Subject: Self-driving UV-C robot for hospital rooms

Hello,

We make hospital cleaning equipment and sell it through dealers. We now want a self-driving robot that disinfects empty rooms with UV-C lamps. We expect to sell 300 a year.

It should give at least 15 W/m² of UV-C at 1 m, all round. It runs from its own 24 V supply, rated 1,850 W with the lamps burning, for 2 hours. Anyone who enters must put the lamps out. If it stops dead in a doorway, staff must be able to push it away without power.

Our doors and lifts allow 700 mm of width and 1,900 mm of height, and it must turn on the spot inside a 1,200 mm circle. Keep it under 160 kg for our van's lift. It should reach 1.3 m/s on the level, climb ramps of 1 in 12 and cross 15 mm sills. A side push of 250 N at 1.5 m shouldn't tip it. The rooms are dry and the covers are wiped with disinfectant, so IP20 is enough.

It must fit our charging station. That has two sprung contacts on the centre line, minus at 96 mm and plus at 144 mm above the floor. They press with 40 N each and carry 35 A. The robot also stores and charges our door tablet, 200 x 140 x 18 mm.

Dealers do the repairs. A technician with hand tools should reach the fuses, breaker and battery plugs within ten minutes.

We aim for a build cost of €25,000 and no more than €60,000 of tooling. We have a mixed workshop for machining, fabrication, finishing and electronics, and regular suppliers for castings, mouldings, formed plastics, extrusions, gears, springs, rubber, printed parts and plating.

Could you send us a proposal?

Kind regards,
Product manager

## Design

**1. What the floor and the push ask for**

At the 160 kg limit, a 1 in 12 ramp pulls back with 160 × 9.81 / 12 = 131 N. Rolling drag at 2% adds 31 N, and a start at 1 m/s² adds 160 N. That is 322 N in all, or 10 N m on each of two 125 mm wheels; steady climbing takes 5.1 N m. The side push is 250 × 1.5 = 375 N m. My mass budget is 140 kg.

**2. Eight lamps in one ring**

I choose eight 180 W amalgam lamps, 1,000 long, round a polished octagonal column. If 30% of their 1,440 W leaves as UV-C, that is 430 W. Spread over a sphere of 1 m radius it gives 34 W/m². Column and fittings shade part of it, so I count on about 20. Six lamps would give 15, with no margin. Twelve would draw 2,160 W, over the rating. Lamps of 1,200 would make the robot 1,910 high, over the door limit.

The column is an aluminium extrusion with a flat 9.5 behind each lamp's glass. Lamp holders, cups and liners are PTFE, which stands UV-C. One stainless plate steadies the lamps part-way up.

**3. Two hours at 1,850 W**

Ballasts and inverter together pass about 82%, so the lamps take 73 A at 24 V. While the robot stands, controls add about 4 A: 77 A, or 1,848 W. Four 40 Ah packs last 160 / 77 = 2.1 h. One pack lies low in the platform behind the controls. The other three stand on the deck under a bridge that carries the tower.

**4. Turning in a 1,200 circle**

Two driven wheels steer by their difference in speed. With the drive axle at the tail, near x = -280, the front corner would sweep a circle of about 1,540. I put the axle at x = -20, with castors fore and aft; the sweep is then about 1,065.

Six wheels on a rigid frame fail at a ramp. When its foot is under the drive axle, the drive wheels hang 310/12 × 260/570 = 11.8 mm clear. So each drive sits on a sprung rocker that lets its wheel drop 14 and rise 21.

- The spring gives 210 N as fitted. Through its lever that is 210 × 260/175 = 312 N at the wheel; the drive's own weight brings it to about 355 N.
- The pivot is only 48 above the floor and 175 ahead of the axle. A newton of traction therefore changes the wheel load by 48/175 = 0.27 N.

**5. Torque through each drive**

- Motor: 250 W at 3,500 rpm gives 0.68 N m. Two spur stages, 75/20 × 68/17 = 15:1 at 90%, make that 9.2 N m and 1.5 m/s. The motor's 1.5 N m peak gives 20 N m, which covers the 10 N m of a start on the ramp.
- Teeth: 20 N m puts 588 N between the output gear and its 17-tooth pinion, about 140 MPa at the pinion's roots over 14 mm of face. Hardened 42CrMo4 bears some 300 there; pitting of the flanks, at about 830 MPa, has to be worked out.
- Bearings: 550 N of wheel load on a sill and 320 N of traction put about 1.4 kN on the 6003, and the gear adds up to 0.4, against a static rating of about 3.2 kN.
- Brakes: 0.6 N m × 15 = 9 N m a wheel, or 288 N at the floor, against 131 N on the ramp.
- Dead battery: a locking knob at the rear lifts both brakes through Bowden cables. An electric release would fail with the supply.

**6. Seeing people all round**

One front scanner would leave the tail blind. Two 270 degree safety scanners at opposite corners look out through a slot between skirts and shells. Four radars under the plastic cap watch the room above leg height. These sensors, the stop buttons and the tablet on the door each drop the lamps.

**7. Covers within the tooling budget**

At 300 a year, an injection mould for the hood alone would use up the tooling money. The hood, rear shell, skirts and cap are vacuum formed in ABS, which asks for draft (4 degrees on shells, 2 on skirts), large radii and trimmed openings.

The rear shell laps under the hood. Two screws free it, and behind it are the breaker, fuses, main and lamp contactors and battery plugs. One large cover would have to lift over the tower for every blown fuse.

The power board stays under the hood, where replacing a fuse would mean taking off cap, lamps and hood first. Its own fuses therefore reset themselves, once the isolator in the rear wall has been off and they have cooled.

**8. What we make**

- Chassis, deck and brackets: steel, laser cut and bent, the chassis welded. This needs no dedicated tools.
- Rockers: 6 mm S355 with the spring seat bent from the same plate.
- Upper frame and trays: aluminium 5052 sheet.
- Gear housings: milled 6061, with bearing seats that share a gear mesh bored in one set-up.
- Shafts, bushes and lamp holders: turned. Gears: hobbed, hardened and ground in the bore.
- Light bands: sawn from extruded acrylic.
- Camera bezel and cradle: printed in nylon, since they follow the hood's curves.

Motors with brakes and encoders, wheels, castors, batteries, inverter, ballasts, scanners, cameras, lamps and controls are bought, except for two circuit boards of our own.

**9. Leads**

Battery leads are single cores up to 35 mm² and pass the deck in grommets. The motor leads slide in theirs as the rockers move. The hood's leads meet in one plug. The rear shell's leads hang in loops that let it come back 200 before they are unplugged.

**10. Assembly**

1. Weld and coat the chassis; fit the dock contacts.
2. Pin in both drives without springs. Drop each spring in slack, close its guide, then draw it down with the M8 rod.
3. Fit castors, the control tray, and the deck with its scanners.
4. Slide in the low battery from the tail, strap in the other three, and bolt on the bridge, inverter, ballasts and fans.
5. Fit the tower's foot and column, the skirts, the hood over the bare column, then the rear shell.
6. Fit steady and top plate, lower the lamps through it, and close the cap.

For a lamp change, the cap and that lamp's sprung cup come off.

**11. Against the brief**

| Target | Verdict |
|---|---|
| 15 W/m² at 1 m | To be tested; about 20 expected |
| 24 V, 1,850 W, 2 h | 1,848 W and 2.1 h calculated with new packs; 2 h takes 154 of their 160 Ah, so larger ones are needed to keep it with age; to be tested, also with aged ones |
| Lamps out when someone enters | Provided for; every path to be tested |
| Pushed away without power | Mechanical release; pull, about 50 N, to be tested; from the nose side of a doorway the tail knob is out of reach, so a second is needed there |
| Width 700, height 1,900 | Met: 624 and 1,710 |
| Turning circle 1,200 | Met: about 1,065 |
| 160 kg | Not shown: 140 is my budget; the parts have to be summed |
| 1.3 m/s | Met: 1.5 |
| Ramp 1 in 12 | Torque, brakes and travel suffice; grip at the foot, where wheel load falls, to be tested |
| 15 mm sill | Travel suffices; a square edge taken from rest needs friction of 0.85, so a grippier tread or a run-up, to be tested |
| 250 N at 1.5 m | Missed |
| IP20 | Vent slots are 8 wide; scanner slots, 32 high, let in the 12.5 test ball and need guards clear of the scanners' beams; these and underside to be tested |
| Wiped with disinfectant | Painted ABS; the paint has to be proved against it and the lamps' UV-C |
| Charging station | Heights met: 96 and 144; the brakes hold 288 N against its 80; heating at 35 A to be tested |
| Tablet | Pocket 144 x 19 inside, only 1 deeper than the tablet; fit on the formed wall and charging to be tested |
| Ten-minute access | Two screws, to be timed; the front pack's plugs, 243 deep in a gap of 40 under the bridge, may need extension leads; the power board's own fuses reset themselves, with their trip currents to be tested warm before the boards are ordered |
| €25,000, €60,000 tooling | Not costed, so to be priced before release; formed shells, cut and bent steel and bought drive motors serve it |
| 300 a year | No process here needs a larger batch |

The push is the price of a narrow body. Even standing rigidly on its drive wheels, the robot resists only 1,373 N × 0.2225 m = 306 N m; I expect it to tip at about 150 N. A 700 wide body would put the castors' worst contact 195 from the centre, for 268 N m. So the four swivel castors must give way to omni wheels on fixed axles, whose contacts can't swing inward, at least 375 / 1,373 = 0.273 m from the centre and within 700 of width. How much further out, as the drive springs help it lean, has to be worked out, and a robot must withstand the push before release; it may take ballast up to 160 kg and a new sill test. The model doesn't have this change yet: it still has the four swivel castors.

Other weak spots stay open:

- A slanted kerb blow above roughly 1,400 N would bend a rocker. Whether a sill hit askew stays below that has to be worked out; if not, the rocker must be thicker.
- The inverter and control tray need the hood off, which means cap and lamps out first. I have yet to ask the buyer whether that suits the dealers.
- The foam seals at the flanks should be squeezed 30%, from 10 to 7, but the 3 a side that I allow for forming scatter can open the gap to 10. They then have no squeeze left and no longer centre the rear shell. A taller, softer profile is needed.

design.py (build123d, millimetres) builds the pieces and their assembly, and ends with product, the parts list, where each made piece names the folder of its shop programs. Its other words: bodies: what moves as one, the first standing still; joins: how the copies of a body hold; joints: a tree, each at 0 in the pose drawn; stops: copies that meet at the end of a range; couples: gears, screws, belts and cables; rolls: how it runs on the floor; springs: their two ends; cables: drawn only; order: each copy with the way it comes from, and how far; show: about six seconds of the product at work; along: threaded on before the wire is fixed; yearly: how many are made in a year; spec: the ratings, loads, sizes and flows of such a product; drives: what moves each axis. Part 1 of 4:

FILE: design.py
"""Self-driving UV-C disinfection robot: a differential-drive platform, a shelled power module and a tower of eight lamps."""

import functools
import math

from build123d import *


# x points forward, y left, z up; the origin is on the floor under the tower.

# ---- Shells
WALL = 4
DRAFT, SKIRT_DRAFT = 4, 2
SKIRT_LOW, SKIRT_TOP, SLOT_TOP, BELT_TOP = 50, 178, 210, 326
HOOD_R, HOOD_TAIL_X, NOSE_X = 312, 6, 136  # the hood's plan: two half circles, about HOOD_TAIL_X and NOSE_X
CROWN_R, CROWN_X, CROWN_TOP, HOOD_EDGE = 1700, -240, 626, 20
COLLAR_R, COLLAR_TOP, COLLAR_FLARE = 150, 634, 35
COLLAR_BORE, COLLAR_PLATE_R, COLLAR_PLATE_T, COLLAR_CHAMFER = 305, 151, 6, 3  # the hood passes over the tower with the lamps out
GASKET_T, GASKET_GRIP = 3, 0.8
SCOOP_X, SCOOP_LENGTH, SCOOP_WIDTH, SCOOP_DEPTH = 256, 96, 150, 8
REAR_X, REAR_HALF, REAR_TOP, REAR_CORNER, REAR_EDGE = -402, 301, 546, 46, 10
# The rear shell slides under the hood with 7 of room a side and 8 on top: 3 for the forming scatter, 4 for a top that stays as thick as its sheet.
SHOULDER_X, SHOULDER_R, RIM_GAP = -170, 250, 8
SPONGE_W, REST_H, REST_R, REST_ARC = 14, 11, 286, 76
LAP_SEAL_AT, LAP_SEAL_L, LAP_SEAL_H = (140, 315), 180, 10
LAP_X = 152  # where the rear shell ends under the hood
SKIRT_HALF, SKIRT_JOINT, SKIRT_END, SKIRT_NOSE = 304, 165, 326, 446
ARCH_X, ARCH_TOP = 212, 138
LEDGE_FRONT, LEDGE_REAR, LEDGE_SIDE = 368, -348, 224
FRONT_SKIRT_HALF, NOTCH_Y, NOTCH_R, DOCK_X = 174, 162, 10, 419
CONTACT_Z = (96, 144)
WINDOW_Z, WINDOW_W, WINDOW_H, WINDOW_R = 254, 156, 62, 20
STOP_AT, START_AT, PRESENCE_AT = (370, 0), (402, 0), ((306, -136), (306, 136))
BUTTON_HOLE, START_HOLE = 22.5, 12.2  # IEC 60947-5-1 mounting holes
COLLAR_SENSOR_TURN, COLLAR_SENSOR_Z = -22, 590
HOOD_GRIP = WALL + 0.2  # flat nuts under the curved walls
CAP_R, CAP_CROWN_X, CAP_CROWN_TOP, CAP_EDGE = 149, -360, 109, 30

# ---- Fittings of the rear wall
FAN_Y, FAN_Z, FAN_SIZE, FAN_HOLES, FAN_DEPTH = 165, 430, 120, 105, 25
DUCT_X, DUCT_WALL = -372, 2
VENT_LENGTH, VENT_WIDTH, VENT_PITCH, VENT_COUNT = 104, 8, 15, 7
ARMING_AT, REAR_STOP_AT, TABLET_LEAD_AT, SHELL_SCREW_Y = (-FAN_Y, 513), (FAN_Y, 513), (0, 305), 112
SERVICE_X, SERVICE_Y, SERVICE_W, SERVICE_H, SERVICE_T = -383, 189, 122, 108, 4
SERVICE_SCREWS = [(SERVICE_X + 23, SERVICE_Y + a * 40) for a in (-1, 1)]
INLET_AT, INLET_D, ISOLATOR_AT, ISOLATOR_D, ISOLATOR_PITCH = (152, 292), 30, (212, 272), 46, 52
RELEASE_AT, RELEASE_D, RELEASE_DEPTH, RELEASE_STROKE, RELEASE_PITCH = (152, 244), 30, 50, 9, 8
RELEASE_KNOB = [(14, -34), (14, -30), (8, -30), (8, 34), (RELEASE_D, 38), (RELEASE_D, 45), (24, 48)]
POCKET_Z, POCKET_W, POCKET_H, POCKET_D, POCKET_T = 370, 144, 150, 19, 2
POCKET_SCREWS = [(u, v) for u in (-88, 88) for v in (-55, 55)]

# ---- Chassis
PLATE_Z, PLATE_T, ROCKER_T, HANGER_T, SHEET = 155, 6, 6, 4, 3
PLATE_TOP = PLATE_Z + PLATE_T
EDGE_BREAK = 0.5  # chamfer round the chassis plate, the rockers and the gear housings
DECK_TOP, DECK_T = 335, 5
DECK_Z = DECK_TOP - DECK_T
WEB_Y, WEB_FLANGE, WEB_HALF = 120, 152, 330
WEB_WINDOWS = [(-230, 82), (230, 82)]
STAY_X, STAY_Y, TAIL_CENTRE, TAIL_STAY_R = (-145, 96), 296, -59, 412
DECK_SCREWS = [(x, y) for y in (-140, 140) for x in (-320, -170, 170, 320)]
RAIL_Z, RAIL_SCREW_X = 262, 120
TRAY_Z, TRAY_POSTS = PLATE_TOP + 15, [(x, y) for x in (10, 330) for y in (-98, 98)]
MOTOR_WAY_X, MOTOR_WAYS_Y = 160, (28, 68)
BOWDEN_WAY = (-170, 152)
PLATE_GROMMETS = [*((MOTOR_WAY_X, a * y) for a in (-1, 1) for y in MOTOR_WAYS_Y), (352, 0), BOWDEN_WAY]
DECK_GROMMETS = [*((x, 234) for x in (*range(-296, -151, 36), 156)), (-152, -234), (156, -234)]
DECK_REAR, DECK_EARTH, BRIDGE_EARTH = -385, (300, -212), (124, -124)
DECK_VENT_Y = 199
GROMMET_HOLE, CLINCH_M4, CLINCH_M5, CLINCH_M6 = 28, 5.4, 6.4, 8.7
WELL_HALF, WELL_REAR, WELL_FRONT, WELL_LOW, DOCK_BLOCK_T, DOCK_SCREW_Y = 88, 232, 399, 55, 10, 32
CONTACT_NOTCH_X, CONTACT_NOTCH_W = 374, 48  # keeps the plate 10 and more from the plus contact
WELL_WINDOW_AT, WELL_WINDOW = (305, 75), 20
NOSE_STAY_X, NOSE_STAY_Z, NOSE_STAY_SCREWS = (335, 424), (57, 107), [(346, 68), (346, 96)]
SKIRT_BOSSES = {"Right skirt": [(x, -249) for x in (-200, 60, 190)], "Left skirt": [(x, 249) for x in (-200, 60, 190)], "Front skirt": [(382, -60), (382, 60)]}
TAIL_SCREW_X = -391  # behind the deck, where a driver comes from above
TAIL_BOSSES = [(TAIL_SCREW_X, -84), (TAIL_SCREW_X, 84)]
BLOCK_W, BLOCK_D, BLOCK_H, BLOCK_HOLE = 20, 26, 24, 18
HOOD_BLOCK_D, HOOD_BLOCK_H, HOOD_BLOCK_HOLE, HOOD_PIN_SEAT = 44, 30, 34, 4.98
ANGLE_W, ANGLE_T, ANGLE_FOOT, ANGLE_SLOTS, ANGLE_LEG, ANGLE_HOLE = 20, 4, 50, (21, 39), 28, 19
BRACKET_SCREW, BRACKET_PITCH = 21, 24

# ---- Wheels
WHEEL_D, WHEEL_W = 125, 32
AXLE_X, AXLE_Z, TRACK = -20, WHEEL_D / 2, 445
CASTOR_FRONT, CASTOR_REAR, CASTOR_Y, TRAIL, FORK_TOP = 290, -280, 195, 38, 141
CASTORS = {"front right": (CASTOR_FRONT, -CASTOR_Y, 50), "front left": (CASTOR_FRONT, CASTOR_Y, 10), "rear right": (CASTOR_REAR, -CASTOR_Y, 125), "rear left": (CASTOR_REAR, CASTOR_Y, 50)}

# ---- Two-stage spur reducer of 15:1, x along its shafts' centres and z inboard
GEARBOX_Y, GEARBOX_TILT = 194, 20
FAST_MODULE, MOTOR_TEETH, COUNTER_TEETH = 0.8, 20, 75
SLOW_MODULE, PINION_TEETH, OUTPUT_TEETH = 1, 17, 68
BACKLASH = 0.06
COUNTER_X = SLOW_MODULE * (PINION_TEETH + OUTPUT_TEETH) / 2
MOTOR_X = COUNTER_X + FAST_MODULE * (MOTOR_TEETH + COUNTER_TEETH) / 2
CASE_H, CASE_FLOOR, COVER_T, LEAD_IN = 44, 18, 12, 0.5
CASE_OUTLINE = [(-42, -42, 40), (114, -42, 10), (114, 42, 10), (-42, 42, 40)]
CASE_ROOMS = [(0, 74), (COUNTER_X, 66), (MOTOR_X, 26)]
BEARINGS = {"6003": (17, 22.8, 35, 10), "6001": (12, 17.1, 28, 8), "608": (8, 12.5, 22, 7)}  # bore, inner ring, outside, width
CASE_SEATS, COVER_SEATS = [(0, "6003"), (COUNTER_X, "608")], [(0, "6001"), (COUNTER_X, "608")]
SEAT_LEDGE, SEAL_D, MOTOR_BORE = 3, 28, 25
MOTOR_PILOT, PILOT_DEPTH = 50, 3  # spigot of the 60 mm servo flange
COVER_SCREWS = [(x, y) for x in (22, MOTOR_X) for y in (-36, 36)]
DOWELS = [(33, -37), (96, 36)]
MOTOR_SCREWS = [(35 * math.cos(math.radians(a)), 35 * math.sin(math.radians(a))) for a in (45, 135, 225, 315)]  # 60 mm servo flange, PCD 70
ROCKER_SCREWS = [(-8, -27), (-8, 27), (72, -22), (72, 22)]
PRESS = 0.04  # the gears' interference
OUTPUT_BORE, OUTPUT_Z, OUTPUT_W = 16, 20, 14
COUNTER_BORE, COUNTER_Z, COUNTER_W = 10, 35, 8
PINION_Z, MOTOR_SHAFT, MOTOR_PINION_W, MOTOR_PINION_L, MOTOR_HUB, SET_SCREW_Z = 19.5, 8, 9, 18, 13.5, 13.5
PINION_BORE = MOTOR_SHAFT + 0.02  # room for retaining compound
HUB_Z = GEARBOX_Y - (TRACK - WHEEL_W) / 2
SHAFT_END, HUB_BORE = -39, 14
KEY_W, KEY_L, KEY_DEPTH, KEY_Z = 5, 22, 3, -25.5  # DIN 6885 A 5 x 5 x 22: 84 MPa on the steel hub at peak torque
# Turned outlines are (diameter, z) from the lower end up
OUTPUT_SHAFT = [(13, SHAFT_END), (13.98, SHAFT_END + 0.5), (13.98, HUB_Z), (16.4, HUB_Z), (17, HUB_Z + 1), (17, CASE_FLOOR), (21, CASE_FLOOR), (21, OUTPUT_Z), (OUTPUT_BORE + PRESS, OUTPUT_Z), (OUTPUT_BORE + PRESS, 34), (15, 34.5), (15, 43.8), (12, 43.8), (12, 51.5), (11, 52)]
COUNTERSHAFT = [(7, 11), (8, 11.5), (8, CASE_FLOOR), (11, CASE_FLOOR), (11, PINION_Z), (19, PINION_Z), (19, COUNTER_Z), (COUNTER_BORE + PRESS, COUNTER_Z), (COUNTER_BORE + PRESS, 43.3), (9.6, 43.8), (8, 43.8), (8, 50.5), (7, 51)]
MOTOR_L, BRAKE_L, ENCODER_L = 85, 28, 16
BRAKE_D, LEVER_Z, LEVER_L = 57, MOTOR_L + 21, 50
LEVER_SWING = math.degrees(RELEASE_STROKE / LEVER_L)

# ---- Suspension
# The pivot lies low and far ahead, so that a newton of traction changes the wheel's load by only 0.27 N.
PIVOT_X, PIVOT_Z, PIVOT_Y, HANGER_W, HANGER_L, ROCKER_BEND = 155, 48, 170, 82.5, 56, 10
ROCKER_DROOP, ROCKER_BUMP = 4.6, 7  # the wheel drops 14 (the foot of a 1:12 ramp takes 12) and rises 21 (its crest takes 12, a sill 20)
TUBE_D, TUBE_BORE, TUBE_L = 25, 16, 77.5
BUSH_PRESS = 0.06  # closes the bore by 0.05
PIVOT_TUBE = [(24, 0), (TUBE_D, 0.5), (TUBE_D, TUBE_L - 0.5), (24, TUBE_L)]
PIVOT_BUSH, BUSH_BORE = [(24, -2), (24, 0), (TUBE_BORE + BUSH_PRESS, 0), (TUBE_BORE + BUSH_PRESS, 15), (15.4, 16)], 12.07
SPRING_X, SPRING_Y, SEAT_Z, SEAT_HALF, SEAT_HOLE = -105, 168, 78, 26, 28
ROCKER_ROOT = SEAT_Z - ROCKER_T - ROCKER_BEND
# 4.4 N/mm: a wheel bears 355 N on the level, 220 at full droop and 550 on a 20 sill, which leaves 280 N on the castors.
SPRING_D, SPRING_WIRE, SPRING_COILS, SPRING_FITTED, SPRING_FREE = 48, 4, 7, 77, 125
SPRING_SEAT = [(27, -4), (SEAT_HOLE - 0.2, -3.5), (SEAT_HOLE - 0.2, 0), (50, 0), (50, 3), (39, 3), (39, 7), (37, 8)]
SEAT_BORE = [(24.5, -4), (24.5, 0), (30, 8)]
GUIDE_HOLE, GUIDE_FLANGE, GUIDE_SCREW_R = 52, 6, 34
SPRING_GUIDE = [(82, -GUIDE_FLANGE), (82, 0), (GUIDE_HOLE - 0.6, 0), (GUIDE_HOLE - 0.6, 2.3), (50, 3), (39, 3), (39, 8), (35, 10)]
ROD_D, ROD_L, ROD_Z = 8, 150, 37  # set with its tip 20 above the guide
BUFFER_D, BUFFER_H, BUFFER_WASHER = 36, 10, 2.5
BUMP_X, BUMP_Y, BUMP_D, BUMP_H = -5, GEARBOX_Y - CASE_H / 2, 25, 25

# ---- Power module
BATTERY_L, BATTERY_W, BATTERY_H = 260, 130, 165
PAD_L, PAD_W, PAD_T, PAD_CORNER = BATTERY_L - 8, BATTERY_W - 4, 3, 6
PACK_GAP, SHIM_L, SHIM_W, SHIM_T, SHIM_CORNER, SHIM_Z = 3, 32, 10, 4, 2, 13  # the packs are sold to 2 either way; foam shims fill the gaps round them
FOAM_L, FOAM_W, FOAM_T, FOAM_FITTED = 110, 24, 10, 7  # each pad presses its pack with about 130 N
LOW_BATTERY_X, TUB_HALF, TUB_CATCH_X, TUB_SCREW_Y = -200, 110, -50, 24
TUB_SCREWS, TUB_CATCHES = ([(x, a * TUB_SCREW_Y) for a in (-1, 1)] for x in (TAIL_SCREW_X, TUB_CATCH_X))
PACK_X, PACK_PITCH, PACK_TRAY_T, STRAP_OFFSET, STRAP_SCREW = -30, BATTERY_W + PACK_GAP, 2, 70, 18
PACK_L = 2 * PACK_PITCH + BATTERY_W
END_STOP_H, TONGUE_HALF = 18, 40
PACK_STRAP_W, PACK_STRAP_H, PACK_STRAP_T = 36, 20, 2
BRIDGE_TOP, BRIDGE_HALF_X, BRIDGE_HALF_Y, BRIDGE_T, BRIDGE_BEND = 560, 140, 150, 5, 8
BRIDGE_BOLTS = [(x, y) for x in (-110, 0, 110) for y in (-170, 170)]
BALLAST_Z, BALLAST_SCREW_X = (397, 495), 131
PANEL_X, PANEL_SCREWS = -342, [(-365, y) for y in (-80, 0, 80)]
# Flanged units: length, width, height; the level that they stand on; and x, y and turn of each copy
TRAY_TOP = TRAY_Z + SHEET
UNITS = {
    "Motor controller": ((150, 100, 32), TRAY_TOP, [(72, 0, 90)]),
    "Computer": ((115, 105, 50), TRAY_TOP, [(252, -48, 0)]),
    "Charge diode": ((60, 24, 30), PLATE_TOP, [(220, 196, 180), (-200, 196, 0)]),
    "Fuse block": ((140, 56, 45), DECK_TOP, [(-244, 176, 0)]),
    "Main fuse": ((60, 30, 38), DECK_TOP, [(-75, 234, 0)]),
    "Main contactor": ((60, 56, 66), DECK_TOP, [(40, 242, 0)]),
    "Lamp breaker": ((86, 40, 62), DECK_TOP, [(-228, -232, 0)]),
    "Lamp contactor": ((50, 45, 76), DECK_TOP, [(-40, -236, 0)]),
    "Hood socket": ((50, 30, 20), DECK_TOP, [(98, -234, 0)]),
    "Loudspeaker": ((60, 60, 30), DECK_TOP, [(-240, -176, 0)]),
}
HOOD_PLUG_H, HOOD_PLUG_SCREW = 28, 20
INVERTER_X, INVERTER_SCREWS = 287, [(x, y) for x in (-82, 82) for y in (-100, 100)]
BOARD_T, BOARD_LIFT = 1.6, 7
LAMP_BOARD, LAMP_BOARD_Z = (150, 80), 450
LAMP_BOARD_PLUGS = {"J1": (0, -31), "J2": (-50, 31), "J3": (-25, 31), "J4": (25, 31), "J5": (50, 31), "J6": (-52, -31), "J7": (52, -31), "J8": (-28, -31), "J9": (28, -31)}
POWER_BOARD, POWER_BOARD_AT = (150, 72), (256, 52)
POWER_BOARD_PLUGS = {"J1": (-42, 28), "J2": (-42, -28), "J3": (-21, 28), "J4": (-21, -28), "J5": (0, -28), "J6": (0, 28), "J7": (42, 28), "J8": (21, 28), "J9": (42, -28), "J10": (21, -28), "J11": (-64, -14), "J12": (64, -16)}

# ---- Sensors
SCANNERS = [(382, 235, 45), (-360, -235, -135)]
SCANNER_Z, SCANNER_BACK, SCANNER_SCREW_Z, SCANNER_BRACKET_T = 156, 58, 285, 5
CAMERA_L, CAMERA_H, CAMERA_SCREW = 90, 25, 22.5
USB_AT, USB_PLUG = (-36, -2), (12.4, 11, 7)  # right-angle USB-C plug
NOSE_CAMERA = (419, 270)
COLLAR_CAMERA, COLLAR_CAMERA_TILT = (181, 597), 30
LENSES, VISOR_T = [(-30, 0), (-14, 0), (8, 0), (30, 0)], 1
BUTTONS_AT, BUTTONS_TURN, BUTTONS_Z, BUTTONS_PITCH = (345, -176), -41, 192, 32

# ---- Tower
LAMPS, LAMP_R, LAMP_L = 8, 120, 1000
LAMP_BASE, LAMP_CAP, LAMP_END_D, LAMP_PINS = 44, 50, 20.5, (6.3, 7.9)
FOOT_T, FOOT_R, FOOT_BOLT_R = 8, 145, 133
FOOT_TOP = BRIDGE_TOP + FOOT_T
COLUMN_FLAT, COLUMN_TOP, PORT_R = 101, 1616, 102
TOP_PLATE_R = 147
CAP_SENSOR, CAP_SENSOR_R, CAP_SENSOR_TURN, TOP_GROMMET = (30, 20, 36), 80, -112.5, (-46, -20)
SOCKET_POST_L, SOCKET_STEP, SOCKET_H, SOCKET_SCREW = 40, 12, 24, 20.5
SOCKET_Z = FOOT_TOP + SOCKET_POST_L
LAMP_Z = SOCKET_Z + SOCKET_H
# The holder guides the lamp's base 6 before its pins meet the socket; its O-ring, squeezed 20%, keeps cleaning liquid off them.
HOLDER_D, HOLDER_GUIDE, SEAL_GROOVE_D, SEAL_GROOVE_Z, SEAL_GROOVE_W = 31, 21, 22.9, 20, 2
HOLDER = [(36, 0), (36, 5), (HOLDER_D, 5), (HOLDER_D, 15), (27, 19), (27, 24), (25, 25)]
HOLDER_BORE = [(27.3, 0), (26.3, 0.5), (26.3, 12.3), (HOLDER_GUIDE, 12.3), (HOLDER_GUIDE, 23.5), (23, 25)]
# The lamp's end stands 23 deep in the cup's bore and 4 short of its shoulder, so that the cup won't seat on a lamp that isn't plugged in.
CUP_D, CUP_SCREW = 27, 17
CUP = [(26, -10), (CUP_D, -9.5), (CUP_D, 0), (44, 0), (44, 3), (25, 3), (25, 26), (21, 28)]
CUP_BORE = [(24, -10), (21.4, -8), (21.4, 17), (17.6, 17), (17.6, 26), (12, 26), (12, 28)]
LAMP_SPRING_D, LAMP_SPRING_WIRE, LAMP_SPRING_FITTED, LAMP_SPRING_FREE = 17, 1.2, 13, 21
STEADY_Z, STEADY_T, STEADY_R, STEADY_GAP = 840, 3, 140, 2
CLIP_Y, CLIP_W, CLIP_LEG, CLIP_HOLE = 28, 14, 22, 15
LINER_SEAT, LINER_NECK, LINER_BARB, LINER_GROOVE, LINER_SLIT = 25, 24.8, 25.8, 3.15, 3
LINER, LINER_BORE = [(24.2, -7), (LINER_BARB, -4), (LINER_BARB, -LINER_GROOVE), (LINER_NECK, -LINER_GROOVE), (LINER_NECK, 0), (28, 0), (28, 3)], 21.6

LEAN = math.tan(math.radians(DRAFT))
ON_BASE = (Align.CENTER, Align.CENTER, Align.MIN)
HANGING = (Align.CENTER, Align.CENTER, Align.MAX)
SIDES = {"right": -1, "left": 1}
UP, DOWN = (0, 0, 1), (0, 0, -1)


# ================================================================ sketch and feature helpers


def outline(corners):
    """A polygon; a third number rounds that corner."""
    with BuildSketch() as sketch:
        Polygon(*[c[:2] for c in corners], align=None)
        for x, y, radius in (c for c in corners if len(c) > 2):
            fillet(sketch.vertices().sort_by_distance((x, y, 0))[0], radius)
    face = sketch.sketch.face()
    return face if face.normal_at().Z > 0 else -face


def folded(path, t, radius=None):
    """The section of a sheet that lies to the left of a path, its bends of radius t unless given."""
    r = radius or t
    points = [Vector(p) for p in path]
    lefts = [Vector(0, 0, 1).cross((b - a).normalized()) for a, b in zip(points, points[1:])]
    near, far = [path[0]], [tuple(points[0] + lefts[0] * t)[:2]]
    for point, before, after in zip(points[1:], lefts, lefts[1:]):
        turns_left = before.cross(after).Z > 0
        other = point + (before + after) * (t / (1 + before.dot(after)))
        near.append((point.X, point.Y, r + t if turns_left else r))
        far.append((other.X, other.Y, r if turns_left else r + t))
    return outline([*near, path[-1], tuple(points[-1] + lefts[-1] * t)[:2], *reversed(far)])


def turned(outside, bore=0):
    """A body of revolution from (diameter, z) points; the bore is a diameter or points as well."""
    inside = bore if isinstance(bore, list) else [(bore, outside[0][1]), (bore, outside[-1][1])]
    with BuildPart() as part:
        with BuildSketch(Plane.XZ):
            add(outline([(d / 2, z) for d, z in [*outside, *reversed(inside)]]))
        revolve(axis=Axis.Z)
    return part.part


def ring(outside, bore, height, z=0):
    return turned([(outside, z), (outside, z + height)], bore)


def rims(part, axis=Axis.Z):
    """The outer edges of a plate's two faces."""
    return ShapeList(edge for k in (0, -1) for edge in part.faces().sort_by(axis)[k].outer_wire().edges())


def polar(radius, count, start=0):
    return [(radius * math.cos(a), radius * math.sin(a)) for a in (math.radians(start + 360 * k / count) for k in range(count))]


def octagon(flat):
    with BuildSketch() as sketch:
        RegularPolygon(flat, LAMPS, major_radius=False, rotation=180 / LAMPS)
    return sketch.sketch


def teeth(module, count):
    """The outline of a 20 degree involute spur gear, a tooth on +x."""
    pitch = module * count / 2
    base, tip, root = pitch * math.cos(math.radians(20)), pitch + module, pitch - 1.25 * module
    start = max(base, pitch - module)

    def involute(radius):
        angle = math.acos(base / radius)
        return math.tan(angle) - angle

    def flank(k, side, radius):
        half = (math.pi * module - BACKLASH) / (4 * pitch) + involute(pitch) - involute(max(radius, start)) + (0.21 * module / root if radius < start else 0)
        angle = 2 * math.pi * k / count + side * half
        return radius * math.cos(angle), radius * math.sin(angle)

    edges = []
    for k in range(count):
        edges += [Edge.make_three_point_arc(*(flank(k, side, r) for r in (start, (start + tip) / 2, tip))) for side in (-1, 1)]
        gap = [flank(k, 1, start), flank(k, 1, root), flank(k + 1, -1, root), flank(k + 1, -1, start)]
        edges += [Edge.make_line(flank(k, -1, tip), flank(k, 1, tip)), *(Edge.make_line(a, b) for a, b in zip(gap, gap[1:]))]
    return Face(Wire(edges))


def drafted(plan, level, top, inset, edge=0, draft=DRAFT):
    """A block that has this plan at that level and runs on below it, shrunk by inset."""
    run_out = 20 + inset
    with BuildPart() as part:
        with BuildSketch(Plane.XY.offset(level - run_out)):
            add(plan)
            offset(amount=run_out * math.tan(math.radians(draft)) - inset)
        extrude(amount=top - inset - level + run_out, taper=draft)
        if edge:
            fillet(part.edges().group_by(Axis.Z)[-1], edge - inset)
    return part.part


def above(height, x, half_x, half_y):
    """All that lies above a surface which is a parabola along x and along y."""
    mix = ((1, 0, 0), (-0.5, 2, -0.5), (0, 0, 1))
    xs, ys = (x - half_x, x, x + half_x), (-half_y, 0, half_y)
    poles = [[(xs[i], ys[j], sum(mix[i][a] * mix[j][b] * height(xs[a], ys[b]) for a in range(3) for b in range(3))) for j in range(3)] for i in range(3)]
    return Solid.extrude(Face.make_bezier_surface(poles), (0, 0, 700))


def crown(x, y, inset=0, apex=CROWN_X, top=CROWN_TOP):
    return top - inset - ((x - apex) ** 2 + y**2) / (2 * (CROWN_R - inset))


def facing(point, way, across=None):
    return Plane(point, x_dir=across, z_dir=way).location


def on_hood(x, y):
    return facing((x, y, crown(x, y)), (x - CROWN_X, y, CROWN_R))


def on_rear_wall(y, z):
    return facing((REAR_X + (z - SLOT_TOP) * LEAN, y, z), (-1, 0, LEAN), (0, -1, 0))


def on_flank(side, x, z):
    return facing((x, side * (REAR_HALF - (z - SLOT_TOP) * LEAN), z), (0, side, LEAN), (1, 0, 0))


def gearbox_frame(side):
    tilt = math.radians(GEARBOX_TILT)
    return facing((AXLE_X, side * GEARBOX_Y, AXLE_Z), (0, -side, 0), (math.cos(tilt), 0, math.sin(tilt)))


def unit_frames(name):
    _, z, stands = UNITS[name]
    return [Pos(x, y, z) * Rot(0, 0, turn) for x, y, turn in stands]


def unit_screws(z):
    """The screws of all units on one level."""
    return [frame * Pos(way * (size[0] / 2 + 7), 0, SHEET) for name, (size, floor, _) in UNITS.items() if floor == z for frame in unit_frames(name) for way in (-1, 1)]


def leg_hole(lean=0):
    """The hole in the leg of an angle, on its outer face."""
    return Rot(0, lean, 0) * facing((0, 0, ANGLE_HOLE), (1, 0, 0))


def angle_screws(frames):
    return [frame * Pos(-x, 0, ANGLE_T) for frame in frames for x in ANGLE_SLOTS]


def on_service_panel(y, z):
    return facing((SERVICE_X, y, z), (-1, 0, 0), (0, -1, 0))


def board_holes(size):
    return [(a * (size[0] / 2 - 5), b * (size[1] / 2 - 5)) for a in (-1, 1) for b in (-1, 1)]


def bracket_screws(frames):
    return [frame * Pos(-BRACKET_SCREW, way * BRACKET_PITCH / 2) for frame in frames for way in (-1, 1)]


def in_plan(places):
    return [(p.position.X, p.position.Y) for p in places]


COLLAR_CAMERA_AT = facing((COLLAR_CAMERA[0], 0, COLLAR_CAMERA[1]), (1, 0, math.tan(math.radians(COLLAR_CAMERA_TILT))), (0, 1, 0))
NOSE_CAMERA_AT = facing((NOSE_CAMERA[0], 0, NOSE_CAMERA[1]), (1, 0, 0), (0, 1, 0))
SCANNER_BRACKETS = [Pos(x, y, DECK_Z) * Rot(0, 0, turn) * Pos(-SCANNER_BACK, 0) for x, y, turn in SCANNERS]
CAMERA_BRACKET = Pos(NOSE_CAMERA[0] - CAMERA_H, 0, DECK_Z)
BUTTON_BRACKET = Pos(*BUTTONS_AT, PLATE_TOP) * Rot(0, 0, BUTTONS_TURN)
POCKET_AT = on_rear_wall(0, POCKET_Z)
COLLAR_SENSOR_AT = Rot(0, 0, COLLAR_SENSOR_TURN) * Pos(COLLAR_R + (COLLAR_TOP - COLLAR_SENSOR_Z) * math.tan(math.radians(COLLAR_FLARE)), 0, COLLAR_SENSOR_Z) * Rot(0, 90 - COLLAR_FLARE, 0)
ISOLATOR_SCREWS = polar(ISOLATOR_PITCH / math.sqrt(2), 4, 45)
NOSE_STAY_HOLES = [facing((x, side * WELL_HALF, z), (0, side, 0)) for side in SIDES.values() for x, z in NOSE_STAY_SCREWS]
SPRING_GUIDES = {side: facing((SPRING_X, side * SPRING_Y, PLATE_TOP), DOWN, (0, side, 0)) for side in SIDES.values()}
GUIDE_SCREWS = polar(GUIDE_SCREW_R, 3)
CAP_SENSORS = [Rot(0, 0, CAP_SENSOR_TURN + 90 * k) * Pos(CAP_SENSOR_R, 0, COLUMN_TOP + SHEET) * Rot(0, 0, 90) for k in range(4)]
CAP_SENSOR_HOLES = [sensor * Pos(a * (CAP_SENSOR[0] / 2 + 7), 0) for sensor in CAP_SENSORS for a in (-1, 1)]
WALL_AT_DECK = (DECK_TOP - SLOT_TOP) * LEAN + WALL
BLOCKS = {
    "Rear shell": [Pos(x, side * (REAR_HALF - WALL_AT_DECK), DECK_TOP) * Rot(0, 0, 90 * side) for side in (-1, 1) for x in (-270, -30)],
    "Hood": [Pos(NOSE_X, 0, DECK_TOP) * Rot(0, 0, turn) * Pos(HOOD_R - WALL_AT_DECK - 0.2, 0) for turn in (-30, 30)],
    "Cap": [Rot(0, 0, turn) * Pos(CAP_R - WALL - 0.35, 0, COLUMN_TOP + SHEET) for turn in (-157.5, -67.5, 67.5, 157.5)],
}
HOOD_BLOCKS = [Pos(NOSE_X, 0, DECK_TOP) * Rot(0, 0, 83 * side) * Pos(HOOD_R - WALL_AT_DECK - 0.2, 0) for side in SIDES.values()]
HOOD_BRACKETS = [block * Pos(-HOOD_BLOCK_HOLE, side * BLOCK_W / 2) * Rot(0, 0, -90 * side) for block, side in zip(HOOD_BLOCKS, SIDES.values())]
SHELL_BRACKETS = [Pos(REAR_X + WALL + (DECK_Z - SLOT_TOP) * LEAN, side * SHELL_SCREW_Y, DECK_Z) * Rot(0, 180, 0) for side in SIDES.values()]
SHELL_SCREWS = [frame * leg_hole(DRAFT) * Pos(0, 0, WALL) for frame in SHELL_BRACKETS]
STEADY_CLIPS = [Rot(0, 0, turn) * Pos(COLUMN_FLAT, CLIP_Y, STEADY_Z) for turn in (45, 135, 225, 315)]
STRAP_STUDS = [(a * STRAP_OFFSET, b * (BATTERY_H / 2 + STRAP_SCREW)) for a in (-1, 1) for b in (-1, 1)]
PACK_TRAY_SCREWS = [(PACK_X + a * (PACK_L / 2 + 14), b * TUB_SCREW_Y) for a in (-1, 1) for b in (-1, 1)]
TIE_PITCH = PACK_L + 24
TIE_BOLTS = [(PACK_X + a * TIE_PITCH / 2, b * STRAP_OFFSET) for a in (-1, 1) for b in (-1, 1)]
PORTS, FOOT_BOLTS = polar(PORT_R, LAMPS, 180 / LAMPS), polar(FOOT_BOLT_R, LAMPS, 180 / LAMPS)
COLLAR_POSTS, COLLAR_POST_L = polar(138, 4, 15), COLLAR_TOP - COLLAR_PLATE_T - FOOT_TOP


def block_holes(*shells):
    return [block * Pos(-BLOCK_HOLE, 0) for shell in shells for block in BLOCKS[shell]]


# ================================================================ shells, vacuum formed in ABS


@functools.cache
def hood_body(inset):
    """The hood as a solid; with inset, the room inside it."""

    def scoop(x, y):
        return crown(x, y, inset) - SCOOP_DEPTH * (1 - (2 * (x - SCOOP_X) / SCOOP_LENGTH) ** 2 - (2 * y / SCOOP_WIDTH) ** 2)

    flare = math.radians(COLLAR_FLARE)
    collar_r = COLLAR_R - inset * (1 / math.cos(flare) - math.tan(flare))
    with BuildSketch() as plan:
        SlotCenterPoint(((HOOD_TAIL_X + NOSE_X) / 2, 0), (HOOD_TAIL_X, 0), 2 * HOOD_R)
    with BuildPart() as part:
        add(drafted(plan.sketch, SLOT_TOP, COLLAR_TOP + 30, inset))
        add(above(lambda x, y: crown(x, y, inset), CROWN_X, 800, 800), mode=Mode.SUBTRACT)
        fillet(part.faces().filter_by(GeomType.BEZIER)[0].edges(), HOOD_EDGE - inset)
        with Locations((0, 0, COLLAR_TOP - inset)):
            Cone(collar_r + 90 * math.tan(flare), collar_r, 90, align=HANGING)
        fillet(part.faces().filter_by(GeomType.BEZIER)[0].inner_wires()[0].edges(), 15 + inset)
        fillet(part.faces().sort_by(Axis.Z)[-1].edges(), 7 - inset)
        # the belt over the front scanner, and the dish before the collar's camera
        add(drafted(outline([(50, -40, 40), (444, -40, 40), (451, 311, 80), (50, 302, 40)]), SLOT_TOP, BELT_TOP, inset, REAR_EDGE))
        add(above(scoop, SCOOP_X, SCOOP_LENGTH / 2 + 6, SCOOP_WIDTH / 2 + 6), mode=Mode.SUBTRACT)
    return part.part


def hood_seam():
    rim = REAR_TOP + RIM_GAP
    return Plane.XZ * outline([(49, 190), (149, 478, 28), (SHOULDER_X, rim, SHOULDER_R), (-340, rim), (-340, 190)])


def tower_opening(column_gap=1, holder_gap=0.5):
    with BuildSketch() as sketch:
        add(octagon(COLUMN_FLAT + column_gap))
        fillet(sketch.vertices(), 3 + column_gap)
        with PolarLocations(LAMP_R, LAMPS):
            Circle(HOLDER_D / 2 + holder_gap)
    return sketch.sketch


def nose_window(grow=0):
    with BuildSketch(Plane.YZ.offset(NOSE_CAMERA[0] + 1)) as sketch:
        with Locations((0, WINDOW_Z)):
            RectangleRounded(WINDOW_W + 2 * grow, WINDOW_H + 2 * grow, WINDOW_R + grow)
    return sketch.sketch


def camera_outline(grow=0):
    with BuildSketch() as sketch:
        SlotOverall(CAMERA_L + 2 * grow, CAMERA_H + 2 * grow)
    return sketch.sketch


def collar_window():
    return facing((COLLAR_CAMERA[0], 0, COLLAR_CAMERA[1] - 3.7), (1, 0, 0), (0, 1, 0)) * camera_outline(0.75)


def make_hood():
    with BuildPart() as part:
        add(hood_body(0))
        add(hood_body(WALL), mode=Mode.SUBTRACT)
        split(bisect_by=Plane.XY.offset(SLOT_TOP))
        extrude(hood_seam(), amount=350, both=True, mode=Mode.SUBTRACT)
        with Locations((0, 0, COLLAR_TOP)):
            Cylinder(COLLAR_BORE / 2, 40, mode=Mode.SUBTRACT)
        extrude(nose_window(), amount=40, mode=Mode.SUBTRACT)
        extrude(collar_window(), amount=22, both=True, mode=Mode.SUBTRACT)
        with Locations(*[on_hood(*at) for at in (STOP_AT, *PRESENCE_AT)]):
            Cylinder(BUTTON_HOLE / 2, 14, mode=Mode.SUBTRACT)
        with Locations(on_hood(*START_AT), COLLAR_SENSOR_AT):
            Cylinder(START_HOLE / 2, 14, mode=Mode.SUBTRACT)
    return part.part


def make_collar_plate():
    """The collar's top stays on the tower and keeps the lamp holders down."""
    with BuildPart() as part:
        Cylinder(COLLAR_PLATE_R, COLLAR_PLATE_T, align=HANGING)
        chamfer(part.edges().sort_by(Axis.Z)[-1], COLLAR_CHAMFER)
        extrude(tower_opening(), amount=-COLLAR_PLATE_T, mode=Mode.SUBTRACT)
        with Locations(*COLLAR_POSTS):
            CounterSinkHole(2.25, 4.5, counter_sink_angle=90)
    return part.part


def make_collar_gasket():
    """Bonded under the collar plate; its edges grip the column, the lamp holders and the hood's bore"""
    with BuildPart() as part:
        with BuildSketch():
            Circle(COLLAR_BORE / 2 + GASKET_GRIP)
            add(tower_opening(-GASKET_GRIP, -GASKET_GRIP / 2), mode=Mode.SUBTRACT)
            with Locations(*COLLAR_POSTS):
                Circle(4.5, mode=Mode.SUBTRACT)
        extrude(amount=GASKET_T)
    return part.part


@functools.cache
def rear_shell_body(inset):
    with BuildPart() as part:
        add(drafted(outline([(x, y, REAR_CORNER) for x, y in ((REAR_X, -REAR_HALF), (230, -REAR_HALF), (230, REAR_HALF), (REAR_X, REAR_HALF))]), SLOT_TOP, REAR_TOP + 20, inset))
        with BuildSketch(Plane.XZ):
            add(outline([(255, 100), (255, 444), (SHOULDER_X, REAR_TOP, SHOULDER_R), (-450, REAR_TOP), (-450, 100)]))
            if inset:
                offset(amount=-inset)
        extrude(amount=350, both=True, mode=Mode.INTERSECT)
        fillet([e for e in part.edges() if e.bounding_box().min.Z > 400 and not (e.length > 500 and -300 < e.center().X < 0)], REAR_EDGE - inset)
        # the belt over the rear scanner
        add(drafted(outline([(110, -299, 40), (110, -50, 40), (-360, -50, 40), (-430, -170, 80), (-430, -309, 66)]), SLOT_TOP, BELT_TOP, inset, REAR_EDGE))
    return part.part


def rear_shell_opening():
    with BuildSketch(Plane.XY.offset(400)) as sketch:
        SlotCenterPoint((150, 0), (0, 0), 520)
    return sketch.sketch


def vents():
    with BuildSketch(Plane.YZ.offset(REAR_X)) as sketch:
        with Locations((-FAN_Y, FAN_Z), (FAN_Y, FAN_Z)), GridLocations(0, VENT_PITCH, 1, VENT_COUNT):
            SlotOverall(VENT_LENGTH, VENT_WIDTH)
    return sketch.sketch


def service_openings():
    """The isolator, the charging inlet and the brake release stay on the chassis, and look through the rear wall."""
    with BuildSketch(Plane.YZ.offset(REAR_X)) as sketch:
        for at, d in ((INLET_AT, INLET_D), (ISOLATOR_AT, ISOLATOR_D), (RELEASE_AT, RELEASE_D)):
            with Locations(at):
                Circle(d / 2 + 3)
    return sketch.sketch


def rear_wall_holes():
    return [*((on_rear_wall(*at), BUTTON_HOLE) for at in (ARMING_AT, REAR_STOP_AT)), (on_rear_wall(*TABLET_LEAD_AT), 12), *((place, 6) for place in SHELL_SCREWS), *((POCKET_AT * Pos(u, v), 4.5) for u, v in POCKET_SCREWS)]


def make_rear_shell():
    with BuildPart() as part:
        add(rear_shell_body(0))
        add(rear_shell_body(WALL), mode=Mode.SUBTRACT)
        split(bisect_by=Plane.XY.offset(SLOT_TOP))
        split(bisect_by=Plane.YZ.offset(LAP_X), keep=Keep.BOTTOM)
        extrude(rear_shell_opening(), amount=200, mode=Mode.SUBTRACT)
        extrude(vents(), amount=30, mode=Mode.SUBTRACT)
        extrude(service_openings(), amount=30, mode=Mode.SUBTRACT)
        for place, d in rear_wall_holes():
            with Locations(place):
                Cylinder(d / 2, 10, mode=Mode.SUBTRACT)
    return part.part


DUCT_L = round(DUCT_X - REAR_X - (FAN_Z - SLOT_TOP) * LEAN - WALL - 0.05, 2)


def make_fan_duct():
    """Bonded round the vents, so that a fan doesn't draw its own air back"""
    with BuildPart() as part:
        with BuildSketch():
            Rectangle(FAN_SIZE, FAN_SIZE)
            Rectangle(FAN_SIZE - 2 * DUCT_WALL, FAN_SIZE - 2 * DUCT_WALL, mode=Mode.SUBTRACT)
        extrude(amount=2 * DUCT_L)
        split(bisect_by=Plane((0, 0, DUCT_L), z_dir=(LEAN, 0, -1)))
    return part.part


@functools.cache
def skirt_body(inset):
    with BuildSketch() as plan:
        add(outline([(SKIRT_NOSE, -SKIRT_HALF, 300), (SKIRT_NOSE, SKIRT_HALF, 300), (-420, SKIRT_HALF, 66), (-490, 0, 420), (-420, -SKIRT_HALF, 66)]))
        # the recess of the dock contacts
        add(outline([(DOCK_X + 50, -66), (DOCK_X + 50, 66), (DOCK_X, 30, 12), (DOCK_X, -30, 12)]), mode=Mode.SUBTRACT)
        fillet(plan.vertices().sort_by(Axis.X)[-2:], 16)
    return drafted(plan.sketch, SKIRT_LOW, SKIRT_TOP, inset, 8, SKIRT_DRAFT)


@functools.cache
def skirt_ring():
    with BuildPart() as part:
        add(skirt_body(0))
        add(skirt_body(WALL), mode=Mode.SUBTRACT)
        split(bisect_by=Plane.XY.offset(SKIRT_LOW))
    return part.part


def castor_arch():
    return Plane.XZ * outline([(ARCH_X, 30), (ARCH_X, ARCH_TOP, 22), (SKIRT_END + 14, ARCH_TOP), (SKIRT_END + 14, 30)])


def ledge_opening():
    """The inner edge of the side skirts' ledges, with the bay of the rear scanner."""
    return outline([(LEDGE_FRONT, -LEDGE_SIDE), (LEDGE_FRONT, LEDGE_SIDE), (LEDGE_REAR, LEDGE_SIDE, 20), (LEDGE_REAR, 0), (-411, 0), (-411, -286, 50), (-306, -286, 20), (-306, -LEDGE_SIDE, 3)])


def side_skirt(side):
    with BuildPart() as part:
        add(skirt_ring())
        with Locations((SKIRT_END - 450, side * (SKIRT_JOINT + 1 + 100), 100)):
            Box(900, 200, 300, mode=Mode.INTERSECT)
        extrude(castor_arch(), amount=350, both=True, mode=Mode.SUBTRACT)
        extrude(ledge_opening(), amount=200, mode=Mode.SUBTRACT)
    return part.part


def make_right_skirt():
    return side_skirt(-1)


def make_left_skirt():
    return side_skirt(1)


def front_skirt_notch(side):
    with BuildSketch(Plane.YZ) as sketch:
        with Locations((side * (NOTCH_Y + NOTCH_R), ARCH_TOP / 2)):
            SlotOverall(ARCH_TOP, 2 * NOTCH_R, rotation=90)
    return sketch.sketch


def make_front_skirt():
    with BuildPart() as part:
        add(skirt_ring())
        with Locations((LEDGE_FRONT + 50, 0, 100)):
            Box(100, 2 * FRONT_SKIRT_HALF, 300, mode=Mode.INTERSECT)
        for side in SIDES.values():
            extrude(front_skirt_notch(side), amount=500, mode=Mode.SUBTRACT)
        with BuildSketch(Plane.YZ):
            with Locations(*[(0, z) for z in CONTACT_Z]):
                Circle(12)
        extrude(amount=500, mode=Mode.SUBTRACT)
    return part.part


def make_rear_skirt():
    with BuildPart() as part:
        add(skirt_ring())
        with Locations((LEDGE_REAR - 100, 0, 100)):
            Box(200, 2 * SKIRT_JOINT, 300, mode=Mode.INTERSECT)
        with Locations(*[(x, y, SKIRT_TOP) for x, y in TAIL_BOSSES]):
            Hole(3, 2 * WALL)
    return part.part


@functools.cache
def cap_body(inset):
    low = -15 - inset
    with BuildPart() as part:
        with Locations((0, 0, low)):
            Cone(CAP_R - inset - low * LEAN, CAP_R - inset - (low + 130) * LEAN, 130, align=ON_BASE)
        add(above(lambda x, y: crown(x, y, inset, CAP_CROWN_X, CAP_CROWN_TOP), 0, 200, 200), mode=Mode.SUBTRACT)
        fillet(part.faces().filter_by(GeomType.BEZIER)[0].edges(), CAP_EDGE - inset)
    return part.part


def make_cap():
    with BuildPart() as part:
        add(cap_body(0))
        add(cap_body(WALL), mode=Mode.SUBTRACT)
        split(bisect_by=Plane.XY)
    return part.part


def block_section(depth, height):
    return [(-depth, 0), (0, 0), (-height * LEAN, height), (-depth, height)]


def make_shell_block():
    """Bonded inside a shell: a foot of the rear shell, the socket of a pin in the hood, the seat of an M5 insert in the cap"""
    with BuildPart() as part:
        with BuildSketch(Plane.XZ):
            add(outline(block_section(BLOCK_D, BLOCK_H)))
        extrude(amount=BLOCK_W / 2, both=True)
        with Locations(facing((-BLOCK_HOLE, 0, 0), DOWN)):
            CounterSinkHole(3, 3.75, counter_sink_angle=90)
    return part.part


def make_hood_block():
    """Bonded inside the hood's flank; its M5 insert looks aft"""
    with BuildPart() as part:
        with BuildSketch(Plane.XZ):
            add(outline(block_section(HOOD_BLOCK_D, HOOD_BLOCK_H)))
            with Locations((-HOOD_BLOCK_HOLE, ANGLE_HOLE)):
                Circle(3, mode=Mode.SUBTRACT)
        extrude(amount=BLOCK_W / 2, both=True)
    return part.part


BOSS_D, BOSS_H = 20, SKIRT_TOP - WALL - PLATE_TOP


def make_skirt_boss():
    """Bonded under a skirt's ledge; takes an M5 insert, or at the tail lets the screw through"""
    return ring(BOSS_D, 6, BOSS_H)


def make_camera_bezel():
    """The recess in the nose: flush outside, with a flange that is bonded behind the wall."""
    back = NOSE_CAMERA[0] + 1
    with BuildPart() as flange:
        extrude(nose_window(7), amount=40)
        add(hood_body(WALL + 0.15), mode=Mode.INTERSECT)
    with BuildPart() as part:
        extrude(nose_window(-0.5), amount=40)
        add(hood_body(0), mode=Mode.INTERSECT)
        add(flange.part)
        with BuildSketch(Plane.YZ.offset(back + 2)):
            with Locations((0, WINDOW_Z + 9)):
                RectangleRounded(WINDOW_W - 26, WINDOW_H - 23, WINDOW_R - 6)
        with BuildSketch(Plane.YZ.offset(back + 28)):
            with Locations((0, WINDOW_Z)):
                RectangleRounded(WINDOW_W - 3, WINDOW_H - 3, WINDOW_R - 1.5)
        loft(ruled=True, mode=Mode.SUBTRACT)
        extrude(NOSE_CAMERA_AT * camera_outline(-2), amount=3.5, mode=Mode.SUBTRACT)
    return part.part


def make_camera_cradle():
    """Bonded inside the collar; the camera is screwed to its floor"""
    with BuildPart() as part:
        with BuildSketch(Plane.XY.offset(-CAMERA_H - SHEET)):
            SlotOverall(CAMERA_L + 16, CAMERA_H + 8)
        extrude(amount=40)
        add(hood_body(WALL + 0.15).moved(COLLAR_CAMERA_AT.inverse()), mode=Mode.INTERSECT)
        add(ring(COLLAR_BORE, 0, COLLAR_TOP).moved(COLLAR_CAMERA_AT.inverse()), mode=Mode.SUBTRACT)
        extrude(camera_outline(0.4), amount=CAMERA_H, both=True, mode=Mode.SUBTRACT)
        with Locations((-CAMERA_SCREW, 0), (CAMERA_SCREW, 0)):
            Hole(1.7)
        with Locations((USB_AT[0], USB_AT[1] - 6, -CAMERA_H)):
            Box(USB_PLUG[0] + 2, USB_PLUG[1] + 14, SHEET, align=HANGING, mode=Mode.SUBTRACT)
    return part.part


def make_camera_visor():
    """The white face of the collar's camera."""
    with BuildPart() as part:
        extrude(camera_outline(-1), amount=VISOR_T)
        with Locations(*LENSES):
            Hole(5.5)
    return part.part


def make_tablet_pocket():
    """On the rear wall, open at the top, with a lip under the charging cradle"""
    half, low = POCKET_W / 2, -POCKET_H / 2
    with BuildPart() as part:
        with BuildSketch(Plane.XZ):
            add(folded([(-half - 26, 0), (-half, 0), (-half, POCKET_D), (half, POCKET_D), (half, 0), (half + 26, 0)], POCKET_T))
        extrude(amount=POCKET_H / 2, both=True)
        fillet([edge for k in (0, -1) for edge in part.edges().filter_by(Axis.Z).group_by(Axis.X)[k]], 8)
        with BuildSketch(Plane.YZ):
            add(folded([(low - 4, 2), (low - 4, POCKET_D), (low, POCKET_D)], POCKET_T))
        extrude(amount=half - 12, both=True)
        with Locations((0, POCKET_H / 2 + 10)):
            Hole(40)
        with Locations(*POCKET_SCREWS):
            Hole(CLINCH_M4 / 2)
    return part.part


BAND_W, BAND_H, BAND_WALL, SIDE_BAND_L, END_BAND_L = 12, 30, 2, 600, 300


def light_band(length):
    """An extruded opal diffuser."""
    with BuildPart() as part:
        with BuildSketch(Plane.YZ):
            Rectangle(BAND_W, BAND_H)
            Rectangle(BAND_W - 2 * BAND_WALL, BAND_H - 2 * BAND_WALL, mode=Mode.SUBTRACT)
        extrude(amount=length / 2, both=True)
    return part.part


def make_side_band():
    return light_band(SIDE_BAND_L)


def make_end_band():
    return light_band(END_BAND_L)

# ================================================================ welded chassis


def make_chassis_plate(edge=EDGE_BREAK):
    with BuildPart() as part:
        with BuildSketch():
            add(outline([(408, -262, 240), (408, 262, 240), (-400, 262, 50), (-400, -182, 10), (-308, -182, 20), (-308, -262, 10)]))
            with Locations((CONTACT_NOTCH_X + 30, 0)):
                RectangleRounded(60, CONTACT_NOTCH_W, 8, mode=Mode.SUBTRACT)
            for d, points in (
                (12.5, [c[:2] for c in CASTORS.values()]),
                (GROMMET_HOLE, PLATE_GROMMETS),
                (GUIDE_HOLE, in_plan(SPRING_GUIDES.values())),
                (5, in_plan(guide * Pos(x, y) for guide in SPRING_GUIDES.values() for x, y in GUIDE_SCREWS)),
                (6, [(BUMP_X, -BUMP_Y), (BUMP_X, BUMP_Y)]),
                (5.5, sum(SKIRT_BOSSES.values(), [])),
                (5, [*TRAY_POSTS, *TUB_SCREWS, *TUB_CATCHES, *TAIL_BOSSES, *in_plan(bracket_screws([BUTTON_BRACKET]))]),
                (4, in_plan(unit_screws(PLATE_TOP))),
            ):
                with Locations(*points):
                    Circle(d / 2, mode=Mode.SUBTRACT)
        extrude(amount=PLATE_T)
        if edge:
            chamfer(rims(part), edge)
    return part.part


def web_window(grow=0):
    with BuildSketch() as sketch:
        RectangleRounded(140 + 2 * grow, 116 + 2 * grow, 20 + grow)
    return sketch.sketch


def make_web():
    height = DECK_Z - PLATE_TOP
    with BuildPart() as part:
        with BuildSketch(Plane.YZ):
            add(folded([(WEB_FLANGE, height), (WEB_Y, height), (WEB_Y, 0)], SHEET))
        extrude(amount=WEB_HALF, both=True)
        with BuildSketch(Plane.XZ):
            with Locations(*WEB_WINDOWS):
                add(web_window())
            with Locations((-RAIL_SCREW_X, RAIL_Z - PLATE_TOP), (RAIL_SCREW_X, RAIL_Z - PLATE_TOP)):
                Circle(CLINCH_M4 / 2)
        extrude(amount=-WEB_FLANGE, mode=Mode.SUBTRACT)
        with Locations(*[(x, y, height) for x, y in DECK_SCREWS if y > 0]):
            Hole(CLINCH_M6 / 2, SHEET)
    return part.part


def pack_floor(inside, half, stop_half, tongues):
    """A floor with two stops bent up at each end, and between them a flat tongue."""
    t, end = PACK_TRAY_T, inside / 2 + PACK_TRAY_T
    with BuildPart() as part:
        with BuildSketch():
            RectangleRounded(inside - 4 * t, 2 * half, 3)
            with Locations((sum(tongues) / 2, 0)):
                RectangleRounded(tongues[1] - tongues[0], 2 * TONGUE_HALF, 5)
        extrude(amount=t)
        width = stop_half - TONGUE_HALF - 2 * t
        with BuildSketch(Plane.XZ.offset(-stop_half), Plane.XZ.offset(stop_half - width)):
            add(folded([(-end, END_STOP_H), (-end, 0), (end, 0), (end, END_STOP_H)], t))
        extrude(amount=width)
    return part.part


def make_battery_tub():
    """A drawer for the platform's battery: it slides in from the tail, its forks under two shoulder screws."""
    tail, catch = TAIL_SCREW_X - LOW_BATTERY_X, TUB_CATCH_X - LOW_BATTERY_X
    with BuildPart() as part:
        add(pack_floor(BATTERY_L + 2 * PACK_GAP, TUB_HALF, BATTERY_H / 2, (tail - 8, catch + 12)))
        with BuildSketch():
            with GridLocations(0, 2 * TUB_SCREW_Y, 1, 2):
                with Locations((tail, 0)):
                    Circle(3)
                with Locations((catch, 0)):
                    add(outline([(-5, -3.8, 3), (6, -3.8), (13, -7), (13, 7), (6, 3.8), (-5, 3.8, 3)]))
            with Locations(*STRAP_STUDS):
                Circle(2.5)
        extrude(amount=PACK_TRAY_T, mode=Mode.SUBTRACT)
    return part.part


def make_skirt_stay():
    """Welded under the plate, its flange 2 behind a skirt: takes a kick off the plastic."""
    low, high = -93, -45
    with BuildPart() as part:
        with BuildSketch(Plane.XZ):
            add(outline([(-100, 0), (-100, -10, 5), (-24, low, 5), (-8, low), (-8, high), (-30, 0)]))
        extrude(amount=-SHEET)
        with BuildSketch(Plane.XY.offset(low)):
            add(folded([(-8, 0), (0, 0), (0, 24)], SHEET))
        extrude(amount=high - low)
    return part.part


def make_nose_well():
    """Under the plate between the front castors: carries the dock contacts and the front skirt's stays."""
    with BuildPart() as part:
        with BuildSketch(Plane.XY.offset(WELL_LOW)):
            add(folded([(WELL_REAR, -WELL_HALF), (WELL_FRONT, -WELL_HALF), (WELL_FRONT, WELL_HALF), (WELL_REAR, WELL_HALF)], SHEET))
        extrude(amount=PLATE_Z - WELL_LOW)
        with BuildSketch(Plane.YZ.offset(WELL_FRONT)):
            with Locations((0, sum(CONTACT_Z) / 2)):
                RectangleRounded(CONTACT_NOTCH_W, 80, 6)
                with GridLocations(2 * DOCK_SCREW_Y, 0, 2, 1):
                    Circle(CLINCH_M4 / 2)
        extrude(amount=-SHEET, mode=Mode.SUBTRACT)
        with BuildSketch(Plane.XZ.offset(WELL_HALF)):
            with Locations(WELL_WINDOW_AT):
                RectangleRounded(WELL_WINDOW, WELL_WINDOW, 2)
        extrude(amount=-SHEET, mode=Mode.SUBTRACT)
        with Locations(*NOSE_STAY_HOLES):
            Hole(CLINCH_M6 / 2, SHEET)
    return part.part


def make_nose_stay():
    """Screwed to a side of the nose well, its flange just behind the front skirt; turned over, it serves the other side."""
    (rear, front), (low, high) = NOSE_STAY_X, NOSE_STAY_Z
    with BuildPart() as part:
        with BuildSketch():
            add(folded([(rear, -SHEET), (front, -SHEET), (front, 20)], SHEET))
        extrude(amount=(high - low) / 2, both=True)
        fillet(part.edges().filter_by(Axis.Y).group_by(Axis.X)[0], 4)
        with Locations(*[facing((x, 0, z - (low + high) / 2), (0, 1, 0)) for x, z in NOSE_STAY_SCREWS]):
            Hole(3.3)
    return part.part


def make_hanger():
    """The fork of a rocker's pivot, a channel welded on end; the bolt's shoulder lies in both cheeks, and lets its nut pinch them by 0.5."""
    half, low = HANGER_W / 2 + HANGER_T, -16
    with BuildPart() as part:
        with BuildSketch(Plane.XY.offset(low)):
            add(folded([(-HANGER_L / 2, -half), (HANGER_L / 2, -half), (HANGER_L / 2, half), (-HANGER_L / 2, half)], HANGER_T))
        extrude(amount=PLATE_Z - PIVOT_Z - low)
        fillet(part.edges().filter_by(Axis.Y).group_by(Axis.Z)[0].group_by(Axis.X)[0], 15)
        with Locations(Plane.XZ):
            Hole(6)
    return part.part


def make_deck():
    with BuildPart() as part:
        with BuildSketch():
            add(outline([(430, -286, 284), (430, 286, 284), (DECK_REAR, 286, 36), (DECK_REAR, -286, 36)]))
            with Locations((NOSE_CAMERA[0] + 22, 0)):
                Rectangle(50, 300, mode=Mode.SUBTRACT)
            with GridLocations(60, 2 * DECK_VENT_Y, 4, 2):
                SlotOverall(50, 22, mode=Mode.SUBTRACT)  # cooling air rises to the ballasts
            with Locations(*in_plan(unit_frames("Hood socket"))):
                RectangleRounded(36, 20, 4, mode=Mode.SUBTRACT)
            with Locations((DECK_REAR, TABLET_LEAD_AT[0])):
                SlotOverall(24, 14, rotation=90, mode=Mode.SUBTRACT)
            for d, points in (
                (GROMMET_HOLE, DECK_GROMMETS),
                (CLINCH_M6, BRIDGE_BOLTS),
                (6.6, DECK_SCREWS),
                (5.5, in_plan(bracket_screws(SCANNER_BRACKETS))),
                (3.4, in_plan(bracket_screws([CAMERA_BRACKET]))),
                (HOOD_PIN_SEAT, in_plan(block_holes("Hood"))),
                (6, TIE_BOLTS),
                (5, [DECK_EARTH, *PACK_TRAY_SCREWS, *PANEL_SCREWS, *SERVICE_SCREWS, *in_plan(angle_screws(HOOD_BRACKETS + SHELL_BRACKETS)), *((INVERTER_X + x, y) for x, y in INVERTER_SCREWS)]),
                (4, in_plan(unit_screws(DECK_TOP))),
            ):
                with Locations(*points):
                    Circle(d / 2, mode=Mode.SUBTRACT)
        extrude(amount=DECK_T)
    return part.part


def bracket(width, reach, holes, foot_hole, t=SHEET):
    """An angle whose leg stands (or hangs) on x = 0 and whose foot points to -x."""
    path = [(-32, 0), (0, 0), (0, reach)]
    with BuildPart() as part:
        with BuildSketch(Plane.XZ):
            add(folded(path if reach > 0 else path[::-1], t))
        extrude(amount=width / 2, both=True)
        fillet(part.edges().filter_by(Axis.X).group_by(Axis.Z)[-1 if reach > 0 else 0], 4)
        fillet(part.edges().filter_by(Axis.Z).group_by(Axis.X)[0], 16)
        with Locations(*bracket_screws([Pos()])):
            Hole(foot_hole / 2)
        with BuildSketch(Plane.YZ):
            for y, z, d in holes:
                with Locations((-y, z), (y, z)):
                    Circle(d / 2)
        extrude(amount=-t, mode=Mode.SUBTRACT)
    return part.part


def make_scanner_bracket():
    return bracket(70, -75, [(BRACKET_PITCH / 2, SCANNER_SCREW_Z - DECK_Z, 5.5)], 5, SCANNER_BRACKET_T)


def make_camera_bracket():
    return bracket(58, -74, [(CAMERA_SCREW, NOSE_CAMERA[1] - DECK_Z, 3.4)], 3)


def make_button_bracket():
    return bracket(66, 50, [(BUTTONS_PITCH / 2, BUTTONS_Z - PLATE_TOP, BUTTON_HOLE)], 5.5)


def angle(hole, lean=0):
    """A narrow angle that holds a shell; the slots of its foot take up the shell's scatter."""
    tip = (Rot(0, lean, 0) * Pos(0, 0, ANGLE_LEG)).position
    with BuildPart() as part:
        with BuildSketch(Plane.XZ):
            add(folded([(-ANGLE_FOOT, 0), (0, 0), (tip.X, tip.Z)], ANGLE_T))
        extrude(amount=ANGLE_W / 2, both=True)
        with BuildSketch():
            with Locations(*[(-x, 0) for x in ANGLE_SLOTS]):
                SlotOverall(9.5, 5.5)
        extrude(amount=ANGLE_T, mode=Mode.SUBTRACT)
        with Locations(leg_hole(lean)):
            Hole(hole / 2, 2 * ANGLE_T)
    return part.part


def make_hood_bracket():
    return angle(6)


def make_shell_bracket():
    return angle(5, DRAFT)
